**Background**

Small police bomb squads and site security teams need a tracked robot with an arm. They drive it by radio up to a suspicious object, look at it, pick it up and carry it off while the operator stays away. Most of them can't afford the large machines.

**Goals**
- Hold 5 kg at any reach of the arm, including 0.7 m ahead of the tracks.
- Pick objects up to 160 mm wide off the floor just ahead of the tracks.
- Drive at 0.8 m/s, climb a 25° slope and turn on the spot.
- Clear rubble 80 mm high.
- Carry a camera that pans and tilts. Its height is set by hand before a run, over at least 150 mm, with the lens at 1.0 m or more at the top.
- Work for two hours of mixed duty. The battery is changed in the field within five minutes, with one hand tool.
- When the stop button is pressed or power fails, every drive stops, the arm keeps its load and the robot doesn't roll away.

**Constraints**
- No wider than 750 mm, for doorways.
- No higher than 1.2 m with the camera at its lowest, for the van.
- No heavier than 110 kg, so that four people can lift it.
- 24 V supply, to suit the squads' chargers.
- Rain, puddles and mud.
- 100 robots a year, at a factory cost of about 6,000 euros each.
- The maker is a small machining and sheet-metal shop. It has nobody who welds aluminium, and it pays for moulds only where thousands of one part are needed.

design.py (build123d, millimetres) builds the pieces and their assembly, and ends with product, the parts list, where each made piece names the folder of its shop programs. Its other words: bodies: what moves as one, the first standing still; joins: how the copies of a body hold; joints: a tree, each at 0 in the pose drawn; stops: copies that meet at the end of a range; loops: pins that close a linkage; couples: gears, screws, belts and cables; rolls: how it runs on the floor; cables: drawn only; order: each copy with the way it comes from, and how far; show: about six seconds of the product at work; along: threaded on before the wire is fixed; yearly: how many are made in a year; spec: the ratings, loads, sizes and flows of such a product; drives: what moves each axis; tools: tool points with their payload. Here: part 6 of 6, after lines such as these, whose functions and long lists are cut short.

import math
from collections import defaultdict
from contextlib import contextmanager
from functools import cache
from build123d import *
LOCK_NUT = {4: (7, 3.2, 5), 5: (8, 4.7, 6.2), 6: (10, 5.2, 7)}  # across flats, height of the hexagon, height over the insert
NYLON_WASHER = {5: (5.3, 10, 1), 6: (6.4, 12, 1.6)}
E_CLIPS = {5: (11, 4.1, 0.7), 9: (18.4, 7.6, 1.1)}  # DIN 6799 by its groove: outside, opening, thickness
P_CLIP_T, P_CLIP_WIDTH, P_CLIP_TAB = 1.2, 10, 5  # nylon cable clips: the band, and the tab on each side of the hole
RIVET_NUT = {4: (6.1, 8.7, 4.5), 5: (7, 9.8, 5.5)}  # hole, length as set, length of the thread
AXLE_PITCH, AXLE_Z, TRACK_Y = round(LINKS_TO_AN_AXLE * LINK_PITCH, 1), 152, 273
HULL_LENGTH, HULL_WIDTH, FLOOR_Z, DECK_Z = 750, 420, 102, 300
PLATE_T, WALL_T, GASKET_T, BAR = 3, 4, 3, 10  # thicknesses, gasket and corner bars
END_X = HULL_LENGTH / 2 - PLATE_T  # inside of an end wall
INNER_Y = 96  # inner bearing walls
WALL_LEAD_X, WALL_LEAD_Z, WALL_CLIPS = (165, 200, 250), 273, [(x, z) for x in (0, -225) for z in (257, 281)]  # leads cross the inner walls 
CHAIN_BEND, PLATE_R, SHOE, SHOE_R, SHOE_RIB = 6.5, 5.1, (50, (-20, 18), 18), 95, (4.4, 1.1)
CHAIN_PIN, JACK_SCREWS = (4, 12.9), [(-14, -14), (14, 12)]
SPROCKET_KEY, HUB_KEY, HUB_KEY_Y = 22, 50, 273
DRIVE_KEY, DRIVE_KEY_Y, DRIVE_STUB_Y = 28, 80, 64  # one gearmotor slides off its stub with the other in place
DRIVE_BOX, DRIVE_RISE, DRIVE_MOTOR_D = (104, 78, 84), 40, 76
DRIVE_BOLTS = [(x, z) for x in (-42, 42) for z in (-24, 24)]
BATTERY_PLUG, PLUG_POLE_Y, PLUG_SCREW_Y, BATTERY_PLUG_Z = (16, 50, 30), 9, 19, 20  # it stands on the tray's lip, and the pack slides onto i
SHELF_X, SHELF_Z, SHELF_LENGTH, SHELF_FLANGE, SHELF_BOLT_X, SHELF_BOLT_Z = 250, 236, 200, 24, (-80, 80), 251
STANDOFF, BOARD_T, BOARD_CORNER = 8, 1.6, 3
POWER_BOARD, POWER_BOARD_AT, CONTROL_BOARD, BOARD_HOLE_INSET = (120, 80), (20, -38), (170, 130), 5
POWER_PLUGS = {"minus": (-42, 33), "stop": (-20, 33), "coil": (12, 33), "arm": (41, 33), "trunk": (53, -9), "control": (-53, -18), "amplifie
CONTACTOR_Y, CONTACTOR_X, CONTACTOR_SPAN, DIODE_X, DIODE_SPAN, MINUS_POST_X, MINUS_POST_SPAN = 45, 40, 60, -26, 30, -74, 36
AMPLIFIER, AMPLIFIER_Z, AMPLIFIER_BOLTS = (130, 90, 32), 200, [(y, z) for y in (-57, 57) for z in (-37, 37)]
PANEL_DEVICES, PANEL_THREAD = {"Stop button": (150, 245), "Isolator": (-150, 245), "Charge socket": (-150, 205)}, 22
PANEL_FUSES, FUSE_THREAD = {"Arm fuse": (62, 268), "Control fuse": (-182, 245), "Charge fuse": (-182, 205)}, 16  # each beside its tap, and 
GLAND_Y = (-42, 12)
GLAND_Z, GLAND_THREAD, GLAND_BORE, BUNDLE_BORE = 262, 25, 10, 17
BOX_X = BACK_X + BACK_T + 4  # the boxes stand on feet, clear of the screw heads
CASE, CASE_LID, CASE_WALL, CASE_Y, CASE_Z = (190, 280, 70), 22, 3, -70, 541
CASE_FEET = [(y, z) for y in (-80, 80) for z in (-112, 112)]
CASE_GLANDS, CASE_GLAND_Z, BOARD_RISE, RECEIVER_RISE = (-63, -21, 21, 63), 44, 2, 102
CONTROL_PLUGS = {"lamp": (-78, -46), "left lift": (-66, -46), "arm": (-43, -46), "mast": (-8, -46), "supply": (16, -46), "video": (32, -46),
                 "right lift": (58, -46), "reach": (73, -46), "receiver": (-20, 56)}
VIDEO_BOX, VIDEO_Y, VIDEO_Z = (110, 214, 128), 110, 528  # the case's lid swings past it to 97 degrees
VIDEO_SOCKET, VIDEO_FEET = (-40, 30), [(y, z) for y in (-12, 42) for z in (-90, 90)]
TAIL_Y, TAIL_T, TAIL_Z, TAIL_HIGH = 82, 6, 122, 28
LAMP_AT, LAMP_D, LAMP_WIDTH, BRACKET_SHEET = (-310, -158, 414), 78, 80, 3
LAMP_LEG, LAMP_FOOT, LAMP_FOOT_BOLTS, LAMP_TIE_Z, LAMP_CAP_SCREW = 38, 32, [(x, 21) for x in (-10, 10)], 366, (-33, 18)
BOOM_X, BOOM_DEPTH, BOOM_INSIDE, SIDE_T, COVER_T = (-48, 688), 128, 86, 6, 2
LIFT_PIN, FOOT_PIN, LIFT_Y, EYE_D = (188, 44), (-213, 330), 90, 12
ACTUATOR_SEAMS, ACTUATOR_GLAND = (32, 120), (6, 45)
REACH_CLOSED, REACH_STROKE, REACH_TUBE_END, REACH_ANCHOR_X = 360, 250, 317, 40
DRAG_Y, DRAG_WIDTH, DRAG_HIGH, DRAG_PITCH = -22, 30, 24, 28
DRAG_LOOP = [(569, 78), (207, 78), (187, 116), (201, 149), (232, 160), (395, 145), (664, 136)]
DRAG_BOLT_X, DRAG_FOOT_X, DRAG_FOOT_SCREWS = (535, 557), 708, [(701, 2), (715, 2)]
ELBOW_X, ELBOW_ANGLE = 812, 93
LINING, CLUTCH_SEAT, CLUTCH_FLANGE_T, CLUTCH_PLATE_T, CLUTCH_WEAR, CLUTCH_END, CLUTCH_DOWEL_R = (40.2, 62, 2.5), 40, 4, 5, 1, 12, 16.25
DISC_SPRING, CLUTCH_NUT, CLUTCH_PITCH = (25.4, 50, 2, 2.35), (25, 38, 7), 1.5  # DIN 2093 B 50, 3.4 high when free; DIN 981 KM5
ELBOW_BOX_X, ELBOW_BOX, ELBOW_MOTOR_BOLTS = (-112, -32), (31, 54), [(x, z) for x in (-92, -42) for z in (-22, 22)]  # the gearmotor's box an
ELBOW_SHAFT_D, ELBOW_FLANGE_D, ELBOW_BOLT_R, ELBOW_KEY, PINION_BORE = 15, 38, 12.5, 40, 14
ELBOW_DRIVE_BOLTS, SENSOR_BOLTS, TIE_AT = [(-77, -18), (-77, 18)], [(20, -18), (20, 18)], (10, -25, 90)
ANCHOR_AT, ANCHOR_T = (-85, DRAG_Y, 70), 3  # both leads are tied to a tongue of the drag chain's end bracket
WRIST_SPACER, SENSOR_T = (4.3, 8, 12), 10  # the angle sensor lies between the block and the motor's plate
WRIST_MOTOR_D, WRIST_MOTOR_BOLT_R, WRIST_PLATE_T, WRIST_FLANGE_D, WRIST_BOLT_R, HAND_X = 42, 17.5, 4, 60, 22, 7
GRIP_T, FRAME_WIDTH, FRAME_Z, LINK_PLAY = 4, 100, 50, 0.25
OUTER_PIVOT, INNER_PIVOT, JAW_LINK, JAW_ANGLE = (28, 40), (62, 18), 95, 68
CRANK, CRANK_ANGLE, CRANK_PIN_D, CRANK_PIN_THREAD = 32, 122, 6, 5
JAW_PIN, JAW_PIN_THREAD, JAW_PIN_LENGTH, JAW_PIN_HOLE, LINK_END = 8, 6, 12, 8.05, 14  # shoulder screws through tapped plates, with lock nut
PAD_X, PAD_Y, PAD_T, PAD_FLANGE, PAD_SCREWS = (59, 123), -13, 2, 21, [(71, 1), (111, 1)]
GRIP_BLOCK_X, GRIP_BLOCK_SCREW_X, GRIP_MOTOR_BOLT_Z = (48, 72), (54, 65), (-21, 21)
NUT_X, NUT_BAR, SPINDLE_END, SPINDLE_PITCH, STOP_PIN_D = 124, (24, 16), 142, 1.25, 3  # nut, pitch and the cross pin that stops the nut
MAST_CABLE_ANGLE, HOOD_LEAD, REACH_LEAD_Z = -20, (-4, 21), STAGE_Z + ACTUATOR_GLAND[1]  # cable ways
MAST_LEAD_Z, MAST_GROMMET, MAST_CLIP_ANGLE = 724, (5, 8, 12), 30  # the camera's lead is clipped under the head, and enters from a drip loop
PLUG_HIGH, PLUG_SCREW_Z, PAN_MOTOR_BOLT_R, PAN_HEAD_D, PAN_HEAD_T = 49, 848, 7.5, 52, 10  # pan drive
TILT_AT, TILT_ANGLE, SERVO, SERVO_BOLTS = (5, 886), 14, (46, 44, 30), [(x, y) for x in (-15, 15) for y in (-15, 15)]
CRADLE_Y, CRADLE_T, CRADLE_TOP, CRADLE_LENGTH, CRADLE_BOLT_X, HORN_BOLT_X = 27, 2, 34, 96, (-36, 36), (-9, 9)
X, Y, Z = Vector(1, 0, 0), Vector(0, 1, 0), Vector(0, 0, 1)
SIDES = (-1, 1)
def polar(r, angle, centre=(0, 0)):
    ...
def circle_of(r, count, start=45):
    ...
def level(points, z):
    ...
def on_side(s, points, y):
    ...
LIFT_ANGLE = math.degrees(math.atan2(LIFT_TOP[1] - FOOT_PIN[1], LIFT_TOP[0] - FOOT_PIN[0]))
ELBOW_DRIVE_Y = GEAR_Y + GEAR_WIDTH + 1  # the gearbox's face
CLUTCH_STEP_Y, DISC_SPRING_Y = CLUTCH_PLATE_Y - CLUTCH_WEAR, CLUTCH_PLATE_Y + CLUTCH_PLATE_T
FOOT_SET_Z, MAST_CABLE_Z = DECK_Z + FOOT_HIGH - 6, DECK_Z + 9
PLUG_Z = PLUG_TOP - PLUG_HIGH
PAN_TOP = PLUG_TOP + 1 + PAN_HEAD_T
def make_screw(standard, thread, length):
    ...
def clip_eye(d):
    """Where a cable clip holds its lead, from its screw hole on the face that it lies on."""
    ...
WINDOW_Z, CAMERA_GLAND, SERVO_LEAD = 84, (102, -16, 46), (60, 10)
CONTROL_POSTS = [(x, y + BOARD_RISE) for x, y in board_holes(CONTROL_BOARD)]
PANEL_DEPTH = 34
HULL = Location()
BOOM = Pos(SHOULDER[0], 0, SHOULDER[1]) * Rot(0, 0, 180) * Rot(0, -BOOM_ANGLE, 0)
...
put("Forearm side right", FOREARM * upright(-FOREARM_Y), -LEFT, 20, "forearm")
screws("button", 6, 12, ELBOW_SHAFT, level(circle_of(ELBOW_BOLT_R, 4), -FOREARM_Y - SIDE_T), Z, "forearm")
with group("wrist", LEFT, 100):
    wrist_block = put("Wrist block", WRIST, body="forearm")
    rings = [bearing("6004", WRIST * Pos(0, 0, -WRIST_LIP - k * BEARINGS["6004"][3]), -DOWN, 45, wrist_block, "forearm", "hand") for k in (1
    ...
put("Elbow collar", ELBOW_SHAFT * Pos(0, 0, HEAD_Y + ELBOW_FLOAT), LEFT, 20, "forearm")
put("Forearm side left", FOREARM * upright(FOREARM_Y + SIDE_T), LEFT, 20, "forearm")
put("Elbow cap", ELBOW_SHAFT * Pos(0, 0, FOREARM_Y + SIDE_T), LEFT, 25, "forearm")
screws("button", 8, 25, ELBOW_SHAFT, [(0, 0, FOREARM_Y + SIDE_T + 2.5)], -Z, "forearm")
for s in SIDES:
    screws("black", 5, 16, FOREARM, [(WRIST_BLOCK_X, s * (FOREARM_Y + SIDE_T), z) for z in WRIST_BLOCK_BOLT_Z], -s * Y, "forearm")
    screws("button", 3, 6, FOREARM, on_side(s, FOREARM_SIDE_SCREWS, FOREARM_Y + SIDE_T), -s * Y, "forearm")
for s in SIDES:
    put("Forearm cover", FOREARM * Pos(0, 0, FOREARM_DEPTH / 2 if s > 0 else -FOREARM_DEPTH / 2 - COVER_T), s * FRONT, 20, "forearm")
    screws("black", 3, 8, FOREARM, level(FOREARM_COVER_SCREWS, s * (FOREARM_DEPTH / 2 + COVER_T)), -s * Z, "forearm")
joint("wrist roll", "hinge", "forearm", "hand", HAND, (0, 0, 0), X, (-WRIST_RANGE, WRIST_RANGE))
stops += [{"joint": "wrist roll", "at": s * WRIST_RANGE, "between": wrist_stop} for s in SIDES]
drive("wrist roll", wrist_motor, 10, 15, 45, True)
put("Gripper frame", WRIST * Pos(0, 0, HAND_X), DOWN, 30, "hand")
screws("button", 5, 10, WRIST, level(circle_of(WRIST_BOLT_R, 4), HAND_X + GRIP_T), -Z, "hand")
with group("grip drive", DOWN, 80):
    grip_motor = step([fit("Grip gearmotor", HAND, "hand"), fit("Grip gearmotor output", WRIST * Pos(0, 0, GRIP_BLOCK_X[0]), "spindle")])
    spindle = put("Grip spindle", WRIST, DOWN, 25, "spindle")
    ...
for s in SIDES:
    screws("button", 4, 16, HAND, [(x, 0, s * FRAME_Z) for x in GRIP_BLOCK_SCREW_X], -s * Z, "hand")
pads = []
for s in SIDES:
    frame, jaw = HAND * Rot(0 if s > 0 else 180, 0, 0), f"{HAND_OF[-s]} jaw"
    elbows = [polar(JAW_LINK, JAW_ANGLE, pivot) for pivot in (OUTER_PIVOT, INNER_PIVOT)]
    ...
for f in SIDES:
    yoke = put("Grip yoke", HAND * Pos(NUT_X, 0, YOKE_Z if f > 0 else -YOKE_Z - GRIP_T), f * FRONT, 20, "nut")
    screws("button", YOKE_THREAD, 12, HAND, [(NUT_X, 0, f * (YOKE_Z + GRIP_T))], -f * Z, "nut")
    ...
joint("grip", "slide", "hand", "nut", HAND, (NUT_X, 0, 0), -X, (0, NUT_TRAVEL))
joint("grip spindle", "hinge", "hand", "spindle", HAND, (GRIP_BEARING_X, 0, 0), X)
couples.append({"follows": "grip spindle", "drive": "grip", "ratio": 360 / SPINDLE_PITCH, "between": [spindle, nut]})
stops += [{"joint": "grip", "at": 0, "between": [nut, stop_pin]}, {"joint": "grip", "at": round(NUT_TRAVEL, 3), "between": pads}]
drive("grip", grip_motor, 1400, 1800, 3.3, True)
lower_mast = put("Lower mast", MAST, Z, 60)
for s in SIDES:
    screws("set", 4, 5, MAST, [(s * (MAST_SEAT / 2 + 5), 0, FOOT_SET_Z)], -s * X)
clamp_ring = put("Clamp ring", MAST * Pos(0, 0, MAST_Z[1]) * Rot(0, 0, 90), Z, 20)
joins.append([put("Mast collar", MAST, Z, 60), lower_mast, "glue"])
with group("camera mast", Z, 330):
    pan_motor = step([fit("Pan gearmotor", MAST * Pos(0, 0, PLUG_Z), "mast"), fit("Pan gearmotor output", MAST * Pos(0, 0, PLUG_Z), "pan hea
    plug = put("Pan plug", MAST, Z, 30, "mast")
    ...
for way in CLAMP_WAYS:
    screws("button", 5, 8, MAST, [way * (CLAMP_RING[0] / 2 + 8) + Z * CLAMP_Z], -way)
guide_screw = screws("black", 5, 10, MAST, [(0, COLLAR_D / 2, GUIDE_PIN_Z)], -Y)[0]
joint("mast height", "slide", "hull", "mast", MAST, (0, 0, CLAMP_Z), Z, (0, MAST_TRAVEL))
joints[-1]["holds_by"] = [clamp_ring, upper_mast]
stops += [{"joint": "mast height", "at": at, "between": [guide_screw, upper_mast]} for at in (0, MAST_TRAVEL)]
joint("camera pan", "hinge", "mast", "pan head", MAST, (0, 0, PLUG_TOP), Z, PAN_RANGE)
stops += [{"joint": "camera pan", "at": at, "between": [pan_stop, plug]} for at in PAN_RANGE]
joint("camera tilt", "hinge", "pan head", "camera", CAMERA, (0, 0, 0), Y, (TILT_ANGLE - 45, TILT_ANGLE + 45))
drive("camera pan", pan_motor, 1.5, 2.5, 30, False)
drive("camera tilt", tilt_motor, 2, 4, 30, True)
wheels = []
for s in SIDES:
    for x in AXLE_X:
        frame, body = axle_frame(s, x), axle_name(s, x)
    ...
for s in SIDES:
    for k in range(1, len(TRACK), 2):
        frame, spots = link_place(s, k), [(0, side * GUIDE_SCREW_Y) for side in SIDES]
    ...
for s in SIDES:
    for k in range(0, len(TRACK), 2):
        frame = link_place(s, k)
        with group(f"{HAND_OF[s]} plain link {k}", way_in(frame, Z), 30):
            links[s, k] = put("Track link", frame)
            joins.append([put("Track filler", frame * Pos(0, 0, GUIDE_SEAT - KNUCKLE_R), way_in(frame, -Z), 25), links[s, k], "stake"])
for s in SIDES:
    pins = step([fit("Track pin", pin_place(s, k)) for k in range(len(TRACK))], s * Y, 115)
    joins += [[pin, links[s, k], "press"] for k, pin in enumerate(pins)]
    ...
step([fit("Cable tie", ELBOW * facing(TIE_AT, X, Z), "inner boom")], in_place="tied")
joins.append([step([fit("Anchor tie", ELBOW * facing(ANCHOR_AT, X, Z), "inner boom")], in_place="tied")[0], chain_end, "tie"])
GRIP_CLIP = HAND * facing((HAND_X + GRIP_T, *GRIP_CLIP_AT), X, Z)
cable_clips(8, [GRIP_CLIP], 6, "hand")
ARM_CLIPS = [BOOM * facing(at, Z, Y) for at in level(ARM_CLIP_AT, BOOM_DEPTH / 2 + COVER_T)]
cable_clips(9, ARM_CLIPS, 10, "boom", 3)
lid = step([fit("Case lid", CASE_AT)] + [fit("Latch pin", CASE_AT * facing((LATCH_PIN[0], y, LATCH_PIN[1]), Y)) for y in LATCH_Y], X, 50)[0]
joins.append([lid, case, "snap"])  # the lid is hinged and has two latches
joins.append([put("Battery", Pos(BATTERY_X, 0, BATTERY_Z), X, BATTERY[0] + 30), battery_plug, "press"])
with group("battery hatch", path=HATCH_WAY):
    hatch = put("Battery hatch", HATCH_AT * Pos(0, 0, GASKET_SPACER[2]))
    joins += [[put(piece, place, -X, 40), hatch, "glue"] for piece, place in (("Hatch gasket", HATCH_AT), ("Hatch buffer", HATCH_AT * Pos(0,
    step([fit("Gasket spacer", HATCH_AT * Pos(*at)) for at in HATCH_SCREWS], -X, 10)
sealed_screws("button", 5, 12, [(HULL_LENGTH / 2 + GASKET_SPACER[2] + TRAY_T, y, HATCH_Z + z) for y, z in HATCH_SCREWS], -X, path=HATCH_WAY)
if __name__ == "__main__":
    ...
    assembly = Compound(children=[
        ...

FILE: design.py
        *[at * make_screw("ISO7380", 6, 16) for at in places["Black screw M6x16"]],  # Black screw M6x16
        *[at * make_screw("ISO7380", 6, 20) for at in places["Button screw M6x20"]],  # Button screw M6x20
        *[at * make_screw("ISO7380", 6, 50) for at in places["Button screw M6x50"]],  # Button screw M6x50
        *[at * make_screw("ISO7380", 8, 25) for at in places["Button screw M8x25"]],  # Button screw M8x25
    ])

BLACK, BRIGHT, STAINLESS = "#141416 anodised", "aluminium", "stainless steel"
MADE = {  # material, finish: pieces
    ("aluminium 6061-T6", BLACK): [
        "Floor", "Deck", "Side wall", "Front wall", "Rear wall", "Back plate", "Tail arm", "Tail post", "Wheel hub", "Shoulder cheek left", "Shoulder cheek right", "Pivot plate", "Boom side", "Boom top",
        "Boom bottom", "Boom end", "Inner boom", "Elbow cheek right", "Elbow cheek left", "Elbow pan", "Forearm side left", "Forearm side right", "Forearm cover", "Wrist block",
        "Spindle block", "Mast foot", "Lower mast", "Mast collar", "Upper mast", "Pan plug", "Pan head", "Lift sleeve", "Lamp tie"],
    ("aluminium 6061-T6", BRIGHT): ["Inner wall", "Long bar", "End bar", "Corner post", "Bearing housing", "Boom spacer", "Elbow mount", "Wrist motor plate", "Wrist flange", "Pan spacer"],
    ("aluminium 6061-T6", "#9aa0a2 paint"): ["Shoulder bracket right", "Shoulder bracket left", "Actuator foot"],
    ("aluminium 6063-T6", BLACK): ["Cross rail", "Long rail", "Post"],
    ("aluminium 5052-H32", BLACK): ["Tail tray", "Lamp bracket", "Elbow hood", "Camera cradle", "Battery hatch"],
    ("aluminium 5052-H32", BRIGHT): ["Battery tray", "Battery strap", "Board shelf", "Track guide"],
    ("steel C45", "zinc steel"): ["Wheel axle", "Drive axle", "Shoulder pin"],
    ("steel C45", "blackened steel"): ["Grip spindle", "Clutch hub", "Clutch plate"],
    ("alloy steel 42CrMo4", "blackened steel"): ["Elbow gear", "Elbow pinion", "Elbow shaft", "Lift pin", "Anchor pin"],
    ("stainless steel 303", STAINLESS): ["Short spacer", "Long spacer", "Elbow sleeve", "Elbow collar", "Elbow cap"],
    ("stainless steel 304", STAINLESS): ["Track pin", "Hub washer", "Elbow shim", "Gripper frame", "Grip yoke", "Jaw crank", "Jaw link", "Finger", "Jaw pad", "Grip guide"],
    ("phosphor bronze", "nickel"): ["Grip nut"],
    ("brass C360", "brass"): ["Clamp ring"],
    ("PA6-GF30", "#18181a plastic"): ["Track link", "Track filler"],
    ("acetal (POM)", "black plastic"): ["Tail roller", "Anchor sleeve", "Chain shoe", "Upper wear pad", "Lower wear pad"],
    ("foam", "black rubber"): ["Deck gasket", "Hatch gasket"],
    ("FR4", "green plastic"): ["Power board", "Control board"],
}


def tapped(points, way, d, depth, pitch=None, male=False):
    pitch = pitch or {3: 0.5, 4: 0.7, 5: 0.8, 6: 1, 8: 1.25}[d]
    return [{"male": male, "d": d, "pitch": pitch, "from": list(Vector(p)), "to": list(Vector(p) + way * depth)} for p in points]


def unit(name, material, finish, grams, threads=()):
    return {"bought": name, "material": material, "finish": finish, "grams": grams, **({"threads": list(threads)} if threads else {})}


ORIGIN = [(0, 0, 0)]
DRIVE = "right-angle gear motor 24 V 350 W, 45:1, 66 rpm, 40 N m, hollow shaft 20, with spring brake and encoder"
LIFT = "electric linear actuator 24 V 2.5 A, 1000 N, 12 mm/s, stroke 200, self-locking, with end switches and potentiometer"
REACH = LIFT.replace("stroke 200", "stroke 250")
ELBOW_MOTOR = "worm gear motor 24 V 50 W, 660:1, 4.5 rpm, 24 N m, self-locking, 80 x 54, shaft 14 mm"
WRIST_MOTOR = "planetary gear motor 42 mm, 24 V 20 W, 500:1, 7.5 rpm, 10 N m, with spring brake and encoder"
GRIP_MOTOR = "worm gear motor 24 V 35 W, 160 rpm, 1.2 N m, 58 x 56, shaft 8 mm, with encoder"
PAN_MOTOR = "planetary gear motor 25 mm, 24 V 3 W, 5 rpm, 1.5 N m, encoder"
TILT_MOTOR = "worm-geared servo 24 V, 2 N m rated, 5 rpm, 120 deg of travel, self-locking, with a horn on each side"
WHEEL = "pneumatic wheel 4.10/3.50-4 with inner tube, 265 x 88, on a split steel rim for four bolts"
CCTV = "zoom camera 12 V 4 W with RS-485 control, in an outdoor housing with sun shield, IP66"
SLIDE, DRAG = "telescopic ball-bearing slide 45 x 550, 40 kg", "cable drag chain 20 x 26, ready wired with 16 cores and a plug in each end bracket"
WRIST_SENSOR = "hollow-shaft Hall angle sensor 5 V, absolute over 360 deg, bore 20"
SENSOR, LAMP, BOX = "hollow-shaft potentiometer 10 k, bore 20", "LED work lamp 24 V 18 W, IP67", "hinged case with latches 280 x 190 x 92, IP66"
PANEL_BARREL, FUSE_BARREL = (tapped(ORIGIN, -Z, thread, 16, 1, True) for thread in (PANEL_THREAD, FUSE_THREAD))
BOUGHT = {
    **fasteners,
    **{f"Bearing {number} {part} ring": {"bought": f"BEARING {number}", "grams": round(share * grams, 1)}
       for number, grams in (("6204", 106), ("6004", 69), ("6002", 30), ("6802", 7), ("6201", 37)) for part, share in (("inner", 0.3), ("outer", 0.7))},
    **{f"Lock nut M{thread}": {"bought": f"ISO10511 M{thread}"} for thread in LOCK_NUT},
    "Guide nut": {"bought": "ISO10511 M4", "finish": "blackened steel"},
    **{f"Rivet nut M{thread}": unit(f"steel rivet nut M{thread} with {head} head, as set", "zinc steel", "zinc steel", grams, tapped([(0, 0, -RIVET_NUT[thread][1])], Z, thread, RIVET_NUT[thread][2]))
       for thread, head, grams in ((4, "reduced", 1.1), (5, "flat", 2))},
    "Thick washer M5": unit("heavy washer DIN 7349 M5", "stainless steel", STAINLESS, 2.4),
    "Pin shim": unit("shim ring DIN 988 12 x 18 x 1", "steel", "steel", 1.1),
    "Wide washer M6": unit("large washer ISO 7093 M6", "stainless steel", STAINLESS, 2.8),
    **{f"Key {w}x{w}x{length}": unit(f"parallel key DIN 6885 A {w} x {w} x {length}", "steel", "steel", round(w * w * length / 135)) for w, length in ((6, SPROCKET_KEY), (6, DRIVE_KEY), (6, HUB_KEY), (5, ELBOW_KEY))},
    **{f"Nylon washer M{thread}": {"bought": f"NYLON M{thread}"} for thread in NYLON_WASHER},
    **{f"E-clip {groove}": {"bought": f"DIN6799 {groove}"} for groove in E_CLIPS},
    "Clinch nut": {"bought": "CLINCH M5"},
    "Stud M4x15": {"bought": "STUD M4x15"},
    "Gasket spacer": unit("aluminium spacer ring 5.3 x 10 x 2", "aluminium", BRIGHT, 0.3),
    "Circlip 12": unit("shaft circlip DIN 471 12 x 1, groove 11.5 x 1.1", "spring steel", "blackened spring steel", 0.496),
    "Circlip 15": unit("shaft circlip DIN 471 15 x 1, groove 14.3 x 1.1", "spring steel", "blackened spring steel", 0.7),
    "Circlip 20": unit("shaft circlip DIN 471 20 x 1.2, groove 19 x 1.3", "spring steel", "blackened spring steel", 1.308),
    "Circlip 32": unit("bore circlip DIN 472 32 x 1.2, groove 33.7 x 1.3", "spring steel", "blackened spring steel", 2.277),
    "Circlip 42": unit("bore circlip DIN 472 42 x 1.75, groove 44.5 x 1.85", "spring steel", "blackened spring steel", 5.4),
    "Clutch lining": unit("friction lining for torque limiters, 62 x 40 x 2.5, friction 0.35", "phenolic laminate", "dark grey plastic", 8),
    "Disc spring": unit("disc spring DIN 2093 B 50, 50 x 25.4 x 2, free height 3.4, 4760 N at 2.35", "spring steel", "blackened spring steel", 23),
    "Clutch nut": unit("slotted lock nut DIN 981 KM5, M25 x 1.5", "steel", "steel", 28, tapped(ORIGIN, Z, CLUTCH_NUT[0], CLUTCH_NUT[2], CLUTCH_PITCH)),
    "Wrist spacer": unit("aluminium spacer sleeve 4.3 x 8 x 12", "aluminium", BRIGHT, 1.2),
    "Foot pin": unit("clevis pin 12 x 32 with groove", "steel", "zinc steel", 37),
    "Reach pin": unit("clevis pin 12 x 81 with groove", "steel", "zinc steel", 79),
    **{name: unit(f"shoulder screw 8 x 4.5, M6 x {length}, hardened, class 12.9", "alloy steel", "zinc steel", grams, tapped(ORIGIN, -Z, JAW_PIN_THREAD, length, male=True))
       for name, length, grams in (("Jaw pin", JAW_PIN_LENGTH, 8), ("Long jaw pin", JAW_PIN_LENGTH + GRIP_T, 9))},
    "Crank pin": unit("shoulder screw 6 x 4.5, M5, hardened, class 12.9", "alloy steel", "zinc steel", 3.5, tapped(ORIGIN, -Z, CRANK_PIN_THREAD, GRIP_T, male=True)),
    "Roller pin": unit("shoulder screw 8 x 16, M6", "stainless steel", STAINLESS, 12, tapped(ORIGIN, -Z, 6, TAIL_T, male=True)),
    "Standoff": unit("hexagon standoff M3 x 8", "brass", "brass", 1.3, tapped(ORIGIN, Z, 3, STANDOFF)),
    "Slot nut": unit("sliding T-slot nut M6 with sprung ball, 22 long, for 40 mm profile with slot 8", "mild steel", "zinc steel", 14, tapped([(0, 0, 1.2)], -Z, 6, 7.6)),
    "Corner bracket": unit("die-cast corner bracket for 40 mm profile", "aluminium", BRIGHT, 45),
    "Shaft seal": unit("shaft seal 25 x 35 x 7", "rubber NBR", "black rubber", 5),
    "Shoulder bush": unit("flanged bush 20 x 23 x 12, PTFE-lined bronze", "bronze", "bronze", 12),
    "Cable gland": unit("cable gland M25 x 1.5, IP68", "PA6", "black plastic", 18, tapped(ORIGIN, -Z, GLAND_THREAD, 8, 1.5, True)),
    "Bundle gland": unit("split cable gland M25 x 1.5 with a slit seal for several ready-made leads, IP66", "PA6", "black plastic", 18, tapped(ORIGIN, -Z, GLAND_THREAD, 8, 1.5, True)),
    "Grommet": {**unit("rubber grommet for a 12 mm hole, 12 x 8, 2 mm panel", "rubber", "black rubber", 0.95), "flexible": True},
    "Wall grommet": {**unit("push-in rubber grommet for a 12 mm hole, 12 x 8, 4 mm panel", "rubber", "black rubber", 1.1), "flexible": True},
    "Mast grommet": {**unit("sealing rubber grommet for an 8 mm hole and a 5 mm lead, 2 mm panel", "rubber EPDM", "black rubber", 0.4), "flexible": True},
    **{f"Cable clip {d}": {**unit(f"nylon P-clip for a {d} mm lead and an M{thread} screw", "PA6", "black plastic", grams), "flexible": True}
       for d, thread, grams in ((5, 4, 0.5), (6, 4, 0.6), (8, 4, 0.7), (9, 3, 0.8))},
    "Gland nut": unit("gland lock nut M25 x 1.5", "PA6", "black plastic", 3, tapped(ORIGIN, Z, GLAND_THREAD, 4.5, 1.5)),
    **{name: {**unit("cable tie 3.6 x 140, nylon, 180 N", "PA6", "black plastic", 0.71), "flexible": True} for name in ("Cable tie", "Anchor tie")},
    "Cable mount": unit("self-adhesive cable tie mount 20 x 20", "PA6", "white plastic", 1),
    "Tyre": unit(WHEEL, "rubber", "black rubber", 1040),
    "Wheel rim": unit(WHEEL, "steel", "#101012 paint", 450),
    "Sprocket": unit("hub sprocket for chain 083, 15 teeth, finished bore 20 with keyway", "steel C45", "steel", 200),
    "Roller chain": unit("roller chain 083, 1/2 x 3/16 inch, 66 pitches", "steel", "grey steel", 370),
    "Drive gearmotor": unit(DRIVE, "aluminium", "dark grey paint", 3900, [t for s in SIDES for t in tapped(level(DRIVE_BOLTS, s * DRIVE_BOX[1] / 2), -s * Z, 6, 16)]),
    "Drive gearmotor output": unit(DRIVE, "steel", "steel", 300),
    **{f"{kind} actuator {part}": unit(name, "aluminium", finish, grams) for kind, name in (("Lift", LIFT), ("Reach", REACH))
       for part, finish, grams in (("body", "#1c1c1e paint", 700), ("tube", BRIGHT, 120), ("cap", "black plastic", 30), ("rod", BRIGHT, 280))},
    "Slide channel": unit(SLIDE, "steel", "zinc steel", 590),
    "Slide runner": unit(SLIDE, "steel", "zinc steel", 205),
    "Drag chain": unit(DRAG, "PA6", "#18181a plastic", 260, tapped([(x, 0, BOOM_DEPTH / 2 + COVER_T) for x in DRAG_BOLT_X], Z, 4, 10)),
    "Drag chain end": unit(DRAG, "PA6", "#18181a plastic", 50),
    "Elbow gearmotor": unit(ELBOW_MOTOR, "aluminium", "grey paint", 1250, tapped(on_side(1, ELBOW_MOTOR_BOLTS, ELBOW_DRIVE_Y), Y, 4, 12)),
    "Elbow gearmotor output": unit(ELBOW_MOTOR, "steel", "steel", 60),
    "Elbow sensor": unit(SENSOR, "PA6", "blue plastic", 20, tapped(level(SENSOR_BOLTS, 0), Z, 3, SENSOR_T)),
    "Elbow sensor rotor": unit(SENSOR, "PA6", "black plastic", 3),
    "Wrist sensor": unit(WRIST_SENSOR, "PA6", "blue plastic", 20, tapped(level(SENSOR_BOLTS, 0), Z, 3, SENSOR_T)),
    "Wrist sensor rotor": unit(WRIST_SENSOR, "PA6", "black plastic", 3),
    "Grip sensor": unit("linear Hall position sensor 5 V, absolute over 40 mm, potted", "PA6", "black plastic", 8),
    "Magnet": unit("neodymium disc magnet 6 x 3", "steel", "nickel", 0.64),
    "Jaw facing": unit("ribbed nitrile rubber sheet 3 mm, cut to 84 x 64", "rubber NBR", "black rubber", 18),
    "Wrist gearmotor": unit(WRIST_MOTOR, "steel", "steel", 900, tapped(level(circle_of(WRIST_MOTOR_BOLT_R, 4, 0), 0), -Z, 3, 8)),
    "Wrist gearmotor output": unit(WRIST_MOTOR, "steel", "steel", 30),
    "Grip gearmotor": unit(GRIP_MOTOR, "zinc", "zinc steel", 395, tapped([(GRIP_BLOCK_X[0], 0, z) for z in GRIP_MOTOR_BOLT_Z], -X, 4, 9)),
    "Grip gearmotor output": unit(GRIP_MOTOR, "steel", "steel", 12),
    "Pan gearmotor": unit(PAN_MOTOR, "steel", "steel", 110, tapped([(0, s * PAN_MOTOR_BOLT_R, 0) for s in SIDES], -Z, 3, 8)),
    "Pan gearmotor output": unit(PAN_MOTOR, "steel", "steel", 8),
    "Tilt servo": unit(TILT_MOTOR, "aluminium", "#141416 paint", 95, tapped(level(SERVO_BOLTS, PAN_TOP), Z, 3, 8)),
    "Tilt servo horn": unit(TILT_MOTOR, "aluminium", "#141416 paint", 20,
                            [t for s in SIDES for t in tapped([(0, s * CRADLE_Y, 0)], -s * Y, 5, 11)] + tapped([(x, CRADLE_Y, 0) for x in HORN_BOLT_X], -Y, 3, 4.9)),
    "Camera housing": unit(CCTV, "aluminium", "#d6cdb8 paint", 520, tapped([(x, 0, CRADLE_TOP) for x in CRADLE_BOLT_X], Z, 5, 8)),
    "Camera hood": {**unit(CCTV, "aluminium", "#e2dac4 paint", 150), "inside": "black paint"},
    "Camera window": unit(CCTV, "glass", "clear", 22),
    "Camera module": unit(CCTV, "ABS", "black plastic", 230),
    "Lamp": unit(LAMP, "aluminium", "#1c1c1e paint", 320, [t for s in SIDES for t in tapped([(0, s * LAMP_WIDTH / 2, 0)], -s * Y, 5, 10) + tapped(on_side(s, [LAMP_CAP_SCREW], LAMP_WIDTH / 2), -s * Y, 3, 4)]),
    "Lamp lens": unit(LAMP, "PC", "clear", 11),
    "Case base": unit(BOX, "ABS", "#1c1c1e plastic", 480, tapped(level(CASE_FEET, -4), Z, 5, 11) + tapped(level(CONTROL_POSTS, CASE_WALL + STANDOFF), -Z, 3, STANDOFF)),
    "Case lid": unit(BOX, "ABS", "#1c1c1e plastic", 230),
    "Latch pin": unit(BOX, "stainless steel", STAINLESS, 2.5),
    "Video transmitter": unit("video transmitter 12 V 15 W in a metal case, with block antenna, IP65", "aluminium", "#26221f paint", 1300, tapped(level(VIDEO_FEET, -4), Z, 5, 11)),
    "Antenna": unit("whip antenna 433 MHz with M8 stud", "steel", "#141416 paint", 55, tapped(ORIGIN, -Z, 8, 12, male=True)),
    "Radio receiver": unit("radio receiver 5 V, 16 channels, with failsafe", "ABS", "black plastic", 45),
    "Battery": unit("lithium-ion battery pack 24 V 30 Ah with 80 A fuse, protection board, thermistor and socket, sealed IP67", "ABS", "blue plastic", 5600),
    "Battery plug": unit("blind-mate battery plug with floating poles, 2-pole, 90 A", "PA6", "yellow plastic", 30, tapped([(-BATTERY_PLUG[0], s * PLUG_SCREW_Y, 0) for s in SIDES], X, 4, 10)),
    "Battery pad": unit("self-adhesive felt pad 140 x 100 x 3", "felt", "grey felt", 10),
    "Hatch buffer": unit("self-adhesive foam block 80 x 30 x 25", "EPDM foam", "black rubber", 9),
    "Drive amplifier": unit("two-channel motor driver 24 V, 2 x 40 A, with encoder inputs, an enable input and brake outputs that are fed from it", "aluminium", BRIGHT, 380, tapped(level(AMPLIFIER_BOLTS, 0), Z, 4, 10)),
    "Contactor": unit("contactor 100 A, coil 24 V", "PA6", "black plastic", 190),
    "Bypass diode": unit("diode module SOT-227, 100 V 100 A, insulated base", "PA6", "black plastic", 30),
    "Minus post": unit("insulated terminal post M8, 150 A", "PA6", "black plastic", 35),
    **{name: unit(f"panel fuse holder 16 mm, IP67, with {amps} A fuse 6.3 x 32", "PA6", "black plastic", 18, FUSE_BARREL) for name, amps in zip(PANEL_FUSES, (15, 5, 15))},
    "Stop button": unit("emergency stop button 22 mm, normally closed, IP65", "PA6", "red plastic", 45, PANEL_BARREL),
    "Isolator": unit("battery isolator switch 100 A, 22 mm, IP65", "PA6", "black plastic", 70, PANEL_BARREL),
    "Charge socket": unit("charging socket 2-pole 10 A with cap, 22 mm, IP65", "zinc", "zinc steel", 35, PANEL_BARREL),
    "Panel nut": unit("panel nut M22 x 1", "brass", "zinc steel", 9, tapped(ORIGIN, Z, PANEL_THREAD, 4.5, 1)),
    "Fuse nut": unit("panel nut M16 x 1", "PA6", "black plastic", 1, tapped(ORIGIN, Z, FUSE_THREAD, 4.5, 1)),
}
pieces = {name: {"folder": name.lower().replace(" ", "_"), "material": material, "finish": finish} for (material, finish), names in MADE.items() for name in names}
pieces["Grip spindle"]["threads"] = tapped([(0, 0, SPINDLE_END)], -Z, 8, SPINDLE_END - GRIP_BLOCK_X[1], male=True)
pieces["Grip nut"]["threads"] = tapped([(-NUT_BAR[0] / 2, 0, 0)], X, 8, NUT_BAR[0])
pieces["Clutch hub"]["threads"] = tapped([(0, 0, CLUTCH_END)], -Z, CLUTCH_NUT[0], CLUTCH_END - DISC_SPRING_Y, CLUTCH_PITCH, True)
pieces["Chain shoe"]["threads"] = tapped(level(JACK_SCREWS, -SHOE[2]), Z, 6, SHOE[2] - 1)
pieces["Track filler"]["set"] = True

def cable(d, *runs, finish="black rubber"):
    """A cable along runs of (body, frame, points)."""
    path = [(body, Vector(point(frame, p))) for body, frame, points in runs for p in points]
    chords = [b - a for (_, a), (_, b) in zip(path, path[1:])]
    headings = [chords[0]] + [a * b.length ** 2 + b * a.length ** 2 for a, b in zip(chords, chords[1:])] + [chords[-1]]
    return {"d": d, "finish": finish, "through": [[body, point(HULL, at), way_in(HULL, way.normalized())] for (body, at), way in zip(path, headings)]}


def in_hull(*points):
    return "hull", HULL, points


def from_case(plug, gland, u=0, v=0):
    """From a plug of the control board out through one of the case's glands, in which it lies at (u, v)."""
    (x, y), top, wall, out, z = CONTROL_PLUGS[plug], CASE_WALL + STANDOFF + BOARD_T, -CASE[1] / 2, CASE_GLANDS[gland] + u, CASE_GLAND_Z + v
    y += BOARD_RISE
    return "hull", CASE_AT, [(x, y, top), (x + 0.1 * (out - x), y - 14, top + 22), (x + 0.5 * (out - x), y - 44, z), (out, wall + 20, z), (out, wall - 5, z), (out, wall - 24, z)]


def power_plug(name):
    return SHELF_X + POWER_BOARD_AT[0] + POWER_PLUGS[name][0], POWER_BOARD_AT[1] + POWER_PLUGS[name][1], SHELF_TOP + STANDOFF + BOARD_T + 4


def through_gland(k):
    return [(HULL_LENGTH / 2 + x, GLAND_Y[k], GLAND_Z) for x in (55, 25, -10)]


def behind_panel(name, y=0, z=0):
    """The last stretch of a lead to a device in the rear wall."""
    at = {**PANEL_DEVICES, **PANEL_FUSES}[name]
    return [(HULL_LENGTH / 2 - PANEL_DEPTH - x, at[0] + y, at[1] + z) for x in (10, 0)]


def at_tie(y):
    return [(TIE_AT[0] + x, TIE_AT[1] + y, TIE_AT[2]) for x in (-10, 0, 10)]


def at_anchor(y):
    return [(x, ANCHOR_AT[1] + y, ANCHOR_AT[2]) for x in (PLUG_X, ANCHOR_AT[0], ANCHOR_AT[0] + 6)]


def in_clip(body, place, d, way):
    """The stretch of a lead that a clip holds; way: +1 along the clip's y, -1 against it."""
    return body, place, [clip_eye(d) + Y * way * s * P_CLIP_WIDTH / 2 for s in SIDES]


def along_wall(z):
    """Forward through the two clips at this height on the right inner wall."""
    return [in_clip("hull", facing((x, INNER_Y, z), -Y, Z), 6, 1) for x, height in WALL_CLIPS if height == z]


def through_wall(s, k, way, x=0):
    """Through a grommet of an inner wall; way: +1 outward, -1 inward."""
    return [(WALL_LEAD_X[k] + x, s * (INNER_Y + WALL_T / 2 + way * y), WALL_LEAD_Z) for y in (-5, 5)]


def lift_lead(s):
    """From the rear cable mount along the deck to an actuator's motor."""
    frame = Pos(FOOT_PIN[0], s * LIFT_Y, FOOT_PIN[1]) * Rot(0, -LIFT_ANGLE, 0)
    deck = in_hull((125, s * 179, 310), (20, s * 179, 307), (-80, s * 179, 310), (-140, s * 173, 312), (-198, s * 155, 326))
    return deck, (f"{HAND_OF[s]} lift case", frame, [(-21, s * 36, 34), (-14, s * 10, 43), (ACTUATOR_GLAND[0], 0, ACTUATOR_GLAND[1])])


# Rails; each branch has its fuse within 70 mm of its tap
#   24 V battery, 30 Ah: 80 A fuse in the pack, plug and isolator, 10 mm2; the charge socket has a 15 A fuse of its own, at the isolator
#   24 V switched, 100 A contactor: the drive amplifier (2 x 35 A peak) and, through the 15 A arm fuse at the contactor, the seven bridges, the wrist's brake and the tilt servo.
#     A diode across the contactor returns what the motors generate to the pack, so that this rail never rises more than 1 V above it
#   24 V control, 5 A fuse at the isolator, never switched: the converters, the lamp, and through the stop button and the watchdog's transistor the coils of contactor and run relay
#   24 V run, the relay's contact on the power board: the amplifier's enable input and the plus of both track brakes, 1 A, 4 mm lead
#   5 V, 1 A converter: controller and receiver only.  12 V, 3 A converter: video transmitter, camera, and a second 5 V converter for the sensors; the mast's share of both has resettable fuses
# Loads; each bridge reports its current and its faults, and a fault of either lift bridge stops both
#   track motors with brakes and encoders: drive amplifier, 9 mm leads; its commands come by the signal trunk
#   lift actuators and telescope, with potentiometers: a bridge each, 6 mm and 5 mm leads
#   elbow, wrist and grip motors, their three absolute sensors, wrist brake, one channel of the wrist's and the grip's encoder for speed: a bridge each and a low-side switch,
#     by the 16-core arm cable and the ready-wired drag chain; the wrist's and the grip's sensor join their motor's lead at its terminals
#   pan motor and encoder, tilt servo, camera and its zoom: one bridge, the rails and an RS-485 pair, by the coiled mast cable to the terminals behind the pan motor and on into the camera
#   lamp: a low-side switch, 4 mm lead
#   stop button: in series with both coils, so the drives drop, the amplifier is disabled, the brakes close and the worms hold; the camera stays on. The control board latches the stop until the operator clears it
PLUS, MINUS = (point(BATTERY_SOCKET, (-BATTERY_PLUG[0] / 2, s * PLUG_POLE_Y, BATTERY_PLUG[2] / 2)) for s in SIDES)
MINUS_POST = (SHELF_X + MINUS_POST_X, CONTACTOR_Y, SHELF_TOP + 31)
LINE, LOAD = ((SHELF_X + CONTACTOR_X, CONTACTOR_Y + s * 11, SHELF_TOP + 49) for s in (-1, 1))
CATHODE, ANODE = ((SHELF_X + DIODE_X, CONTACTOR_Y + s * 7, SHELF_TOP + 14) for s in (-1, 1))
AMPLIFIER_X, AMPLIFIER_TOP = 24 - END_X, AMPLIFIER_Z + 40
PAN_TERMINALS, PLUG_X = PLUG_Z - 72, DRAG_FOOT_X - ELBOW_X
TRUNK_LOOP = [(450, -100, 312), (488, -126, 286), (534, -122, 260), (564, -80, 246), (556, -28, 245)]
GRIP_SLEEVE = [(8, -139, 26), (33, -121, 23), (35, -91, 18), (21, -66, 15)]
cables = [
    cable(6, in_hull(PLUS, (77, -11, 190), (86, -26, 236), (126, -52, 266), (158, -72, 272), *through_wall(-1, 0, 1), (175, -126, 266), (216, -146, 248), (290, -150, 241), *behind_panel("Isolator", z=-4)), finish="red plastic"),
    cable(6, in_hull(*behind_panel("Isolator", z=4)[::-1], (296, -147, 254), (259, -126, 269), *through_wall(-1, 2, -1), (256, -50, 279), (275, 0, 286), LINE), finish="red plastic"),
    cable(6, in_hull(LOAD, (250, 72, 287), (150, 82, 280), (60, 88, 273)), *along_wall(281), in_hull((-262, 80, 268), (-296, 38, 254), (-326, 22, 242), (AMPLIFIER_X, 20, AMPLIFIER_TOP)), finish="red plastic"),
    cable(6, in_hull(MINUS, (77, 11, 190), (86, 22, 236), (126, 36, 264), MINUS_POST)),
    cable(6, in_hull(MINUS_POST, (140, 62, 262), (60, 86, 250)), *along_wall(257), in_hull((-256, 76, 246), (-282, 30, 243), (-318, 10, 240), (AMPLIFIER_X, 8, AMPLIFIER_TOP))),
    cable(4, in_hull(LINE, (268, 34, 284), (246, 37, 260), CATHODE), finish="red plastic"),
    cable(4, in_hull(LOAD, (268, 56, 284), (246, 53, 260), ANODE), finish="red plastic"),
    cable(3, in_hull(*behind_panel("Isolator", -6, -3)[::-1], (319, -165, 236), (315, -177, 223), (320, -182, 212), *behind_panel("Charge fuse", z=3)), finish="red plastic"),
    cable(3, in_hull(*behind_panel("Charge fuse", z=-3)[::-1], (320, -177, 202), (316, -168, 202), (320, -158, 204), *behind_panel("Charge socket", -4)), finish="red plastic"),
    cable(3, in_hull(MINUS_POST, (184, 24, 274), (196, -30, 276), (201, -70, 274), *through_wall(-1, 1, 1, 1.7), (210, -120, 262), (250, -132, 226), (305, -144, 207), *behind_panel("Charge socket", 4))),
    cable(3, in_hull(MINUS_POST, (198, 34, 264), (218, 22, 252), (227, 8, 251), power_plug("minus"))),
    cable(3, in_hull(*behind_panel("Isolator", -6, 3)[::-1], (322, -161, 248), (319, -169, 248), (322, -177, 248), *behind_panel("Control fuse", z=3)), finish="red plastic"),
    cable(3, in_hull(*behind_panel("Control fuse", z=-3)[::-1], (300, -178, 246), (250, -158, 266), (206, -124, 276), *through_wall(-1, 1, -1, -1.7), (195, -78, 266), (197, -64, 255), (206, -57, 252), power_plug("control")),
          finish="red plastic"),
    cable(3, in_hull(LOAD, (310, 60, 285), (322, 62, 276), *behind_panel("Arm fuse", z=3)), finish="red plastic"),
    cable(3, in_hull(*behind_panel("Arm fuse", z=-3)[::-1], (322, 55, 261), (319, 38, 254), (313, 14, 251), power_plug("arm")), finish="red plastic"),
    cable(4, in_hull((LINE[0] - 6, CONTACTOR_Y - 21, 250), (282, 10, 251), power_plug("coil"))),
    cable(4, in_hull(*behind_panel("Stop button")[::-1], (296, 146, 252), (258, 124, 269), *through_wall(1, 2, -1), (250, 78, 268), (250, 60, 254), (250, 36, 250), power_plug("stop"))),
    cable(4, in_hull(power_plug("amplifier"), (190, -28, 251), (140, -12, 250), (60, -6, 249), (-260, -8, 244), (AMPLIFIER_X, -8, AMPLIFIER_TOP))),
    *[cable(9, in_hull((AMPLIFIER_X, s * 34, AMPLIFIER_TOP), (-320, s * 37, 235), (-282, s * 52, 201), (-248, s * 57, AXLE_Z + DRIVE_RISE))) for s in SIDES],
    cable(10, from_case("supply", 1, -3), in_hull((427, -96, 342), *[(x - 2.5, y, z - 4.5) for x, y, z in TRUNK_LOOP], (514, -4, 246), (470, -26, 256), *through_gland(0), (345, -45, 258), power_plug("trunk"))),
    cable(10, from_case("tracks", 2, -3), in_hull((430, -62, 350), *[(x + 2.5, y, z + 4.5) for x, y, z in TRUNK_LOOP], (526, 8, 254), (478, 15, 260), *through_gland(1), (220, 12, 264), (60, 4, 262),
                                                  (-260, -20, 258), (AMPLIFIER_X, -20, AMPLIFIER_TOP))),
    cable(20, in_hull(*TRUNK_LOOP)),  # spiral wrap round both trunks
    cable(4, from_case("video", 1, 5), in_hull((418, -80, 352), (406, -50, 334), (404, 30, 336), (407, 66, 372), (BOX_X + VIDEO_SOCKET[1], VIDEO_Y + VIDEO_SOCKET[0], VIDEO_Z - VIDEO_BOX[1] / 2 - 12))),
    cable(3, ("hull", CASE_AT, [(-40, RECEIVER_RISE, 12), (-54, 94, 22), (-44, 74, 36), (-24, 64, 28), (-20, BOARD_RISE + CONTROL_PLUGS["receiver"][1], CASE_WALL + STANDOFF + BOARD_T)])),
    cable(3, ("hull", CASE_AT, [(49, RECEIVER_RISE, 12), (72, 92, 30), (66, 10, 58), (32, -90, 50), (26, -126, CASE_GLAND_Z), (26, -145, CASE_GLAND_Z), (26, -164, CASE_GLAND_Z)]),
          in_hull((411, -38, 354), (385, -30, 356), (360, -32, 388), (351, -41, 450), (351, -41, 600), (351, -40, 715), (351, -43, 734), (351, -55, 740))),
    cable(4, from_case("lamp", 0, -1.5, -5.8), in_hull((408, -141, 350), (390, -172, 342), (362, -184, 345), (322, -190, 344), (285, -196, 312), (228, -197, 304), (125, -187, 308), (20, -187, 304),
                                                      (-80, -185, 308), (-190, -182, 308), (-244, -170, 330), (-256, -160, 378), (LAMP_AT[0] + 35, LAMP_AT[1], LAMP_AT[2] - 16))),
    cable(6, from_case("left lift", 0, -5.4), in_hull((417, -147, 353), (398, -170, 351), (364, -175, 360), (315, -138, 376), (268, -92, 408), (226, -84, 432), (195, -108, 418), (183, -148, 364),
                                                     (160, -173, 320)), *lift_lead(-1)),
    cable(6, from_case("right lift", 3, 0, 4), in_hull((418, 2, 351), (391, 16, 348), (348, 26, 364), (314, 56, 366), (298, 112, 350), (230, 166, 314)), *lift_lead(1)),
    cable(5, from_case("reach", 3, 0, -4), in_hull((409, -7, 356), (388, -5, 354), (362, 0, 372)), ("boom", BOOM, [(x, 0, REACH_LEAD_Z) for x in (-66, -40, REACH_ANCHOR_X + ACTUATOR_GLAND[0])])),
    cable(9, from_case("arm", 0, 3.9), in_hull((420, -142, 338), (408, -180, 336), (372, -194, 364), (336, -154, 398), (314, -106, 450)),
          ("boom", BOOM, [(20, 50, 90), (80, 38, 75)]), *[in_clip("boom", clip, 9, -1) for clip in ARM_CLIPS],
          ("boom", BOOM, [*[(*polar(31, 90 - 45 * k, (592, 9)), 74 + k) for k in range(5)], (DRAG_LOOP[0][0], DRAG_Y, DRAG_LOOP[0][1])])),
    cable(5, ("inner boom", INNER, [(DRAG_FOOT_X - 1, -21, 56), (DRAG_FOOT_X - 1, -21, 38), (696, -21, 18), (672, -19, 13), (655, -16, 13)])),
    cable(4, ("inner boom", ELBOW, [(PLUG_X, -13, 58.5), (-90, -11, 58.5), (-74, -4, 61), (-48, 12, 71), (-18, 21, 70), (*HOOD_LEAD, 48), (*HOOD_LEAD, 34), (-3, 24, 18)])),
    cable(8, ("inner boom", ELBOW, [*at_anchor(4), (-40, -20, 84), *at_tie(4), (64, -16, 60)]),
          ("forearm", FOREARM, [(4, -12, 96), (46, -6, 88), (70, -2, 58), (84, 0, 34), (110, 0, 19)])),
    cable(3, ("forearm", FOREARM, [(241, 0, 25), (239.8, 0, 32), (232.5, 0, 39), (221, 0, 38), (190, 0, 27), (140, 0, 24), (122, 0, 20)])),
    # The gripper's lead is held at both ends, by the anchor tie and by the clip on the frame; it hangs free between them, so that the wrist can turn to either stop
    cable(8, ("inner boom", ELBOW, [*at_anchor(-4), (-40, -28, 84), *at_tie(-4), (52, -48, 76)]),
          ("forearm", FOREARM, [(-56, -92, 56), (-20, -140, 47), (16, -175, 34), (73, -200, 10), (152, -190, 3), (233, -156, 18)]),
          ("hand", HAND, GRIP_SLEEVE), in_clip("hand", GRIP_CLIP, 8, -1), ("hand", HAND, [(18, -22, 14)])),
    cable(10, ("hand", HAND, GRIP_SLEEVE), finish="red plastic"),  # its sleeve
    cable(3, ("hand", HAND, [(94, -11, 34), (89, -15, 27), (78, -23, 24), (60, -33, 23), (46, -32, 22), (38, -22, 22)])),
    cable(5, from_case("mast", 0, -1.5, 5.6), in_hull((432, -144, 342), (412, -166, 320), (386, -170, 329), (368, -169, 348), (334, -168, 348), (304, -163, 320)),
          ("hull", MAST, [(*polar(r, MAST_CABLE_ANGLE), z) for r, z in ((48, MAST_CABLE_Z), (18, MAST_CABLE_Z), (2, 323))] + [(*polar(6, 70), 346), (*polar(12, 130), 369)]),
          ("mast", MAST, [(*polar(13, 90 * k + 200), 385 + 12.5 * k) for k in range(25)] + [(0, -7, 714), (0, -7, PAN_TERMINALS)])),
    cable(5, ("mast", MAST, [(0, -1, PAN_TERMINALS), (0, 5, MAST_LEAD_Z + 4.6), (0, 16, MAST_LEAD_Z), (0, 22, MAST_LEAD_Z), (0, 32, 721), (0, 43, 718), (-1, 55, 725), (-2, 58, 740), (-6, 40, 785), (-9, 26, 816),
                             (-7, 23.7, 830)]), in_clip("mast", MAST_CLIP, 5, 1), ("mast", MAST, [(24, 33, 851), (40, 70, 874), (80, 62, 904)]),
          ("camera", CAMERA, [(101, -4, 20), CAMERA_GLAND, (*CAMERA_GLAND[:2], 60), (97, -16, 72), (85, -16, 76.5), (60, -16, 76), (35, -16, 76)])),
    cable(3, ("camera", CAMERA, [(35, 10, 64), (52, 10, 59), (*SERVO_LEAD, 44), (*SERVO_LEAD, 30)]), ("pan head", MAST, [(65, 10, 905), (58, 10, 882), (41, 10, 879), (TILT_AT[0] - 26 + SERVO[0], 10, 886)])),
]

product = {
    "name": "Tracked EOD robot with arm",
    "yearly": 100,
    "pieces": {**pieces, **BOUGHT},
    "bodies": dict(bodies),
    "joins": joins,
    "joints": joints,
    "loops": loops,
    "couples": couples,
    "stops": stops,
    "drives": drives,
    "tools": [{"on": pads[0], "at": point(HAND, (polar(JAW_LINK, JAW_ANGLE, INNER_PIVOT)[0] + sum(PAD_X) / 2, 0, 0)), "payload_kg": 5}],
    "rolls": {"along": [-1, 0, 0], "wheels": wheels},  # the tyres roll on the tracks, not on the floor
    "cables": cables,
    "order": stages[0],
    "show": [
        {"move": {"roll": 300, "camera pan": 30, "shoulder": 12, "elbow": 35}, "seconds": 1.5},
        {"move": {"telescope": 200, "shoulder": -14, "elbow": 12, "camera pan": 0, "camera tilt": -15}, "seconds": 1.5},
        {"move": {"grip": 28}, "seconds": 0.8},
        {"move": {"shoulder": 30, "telescope": 40, "elbow": 55, "wrist roll": 90, "camera tilt": 25}, "seconds": 1.7},
        {"move": {"roll": 0}, "seconds": 1},
    ],
    "spec": {"grams": 80000, "volts": 24},
}
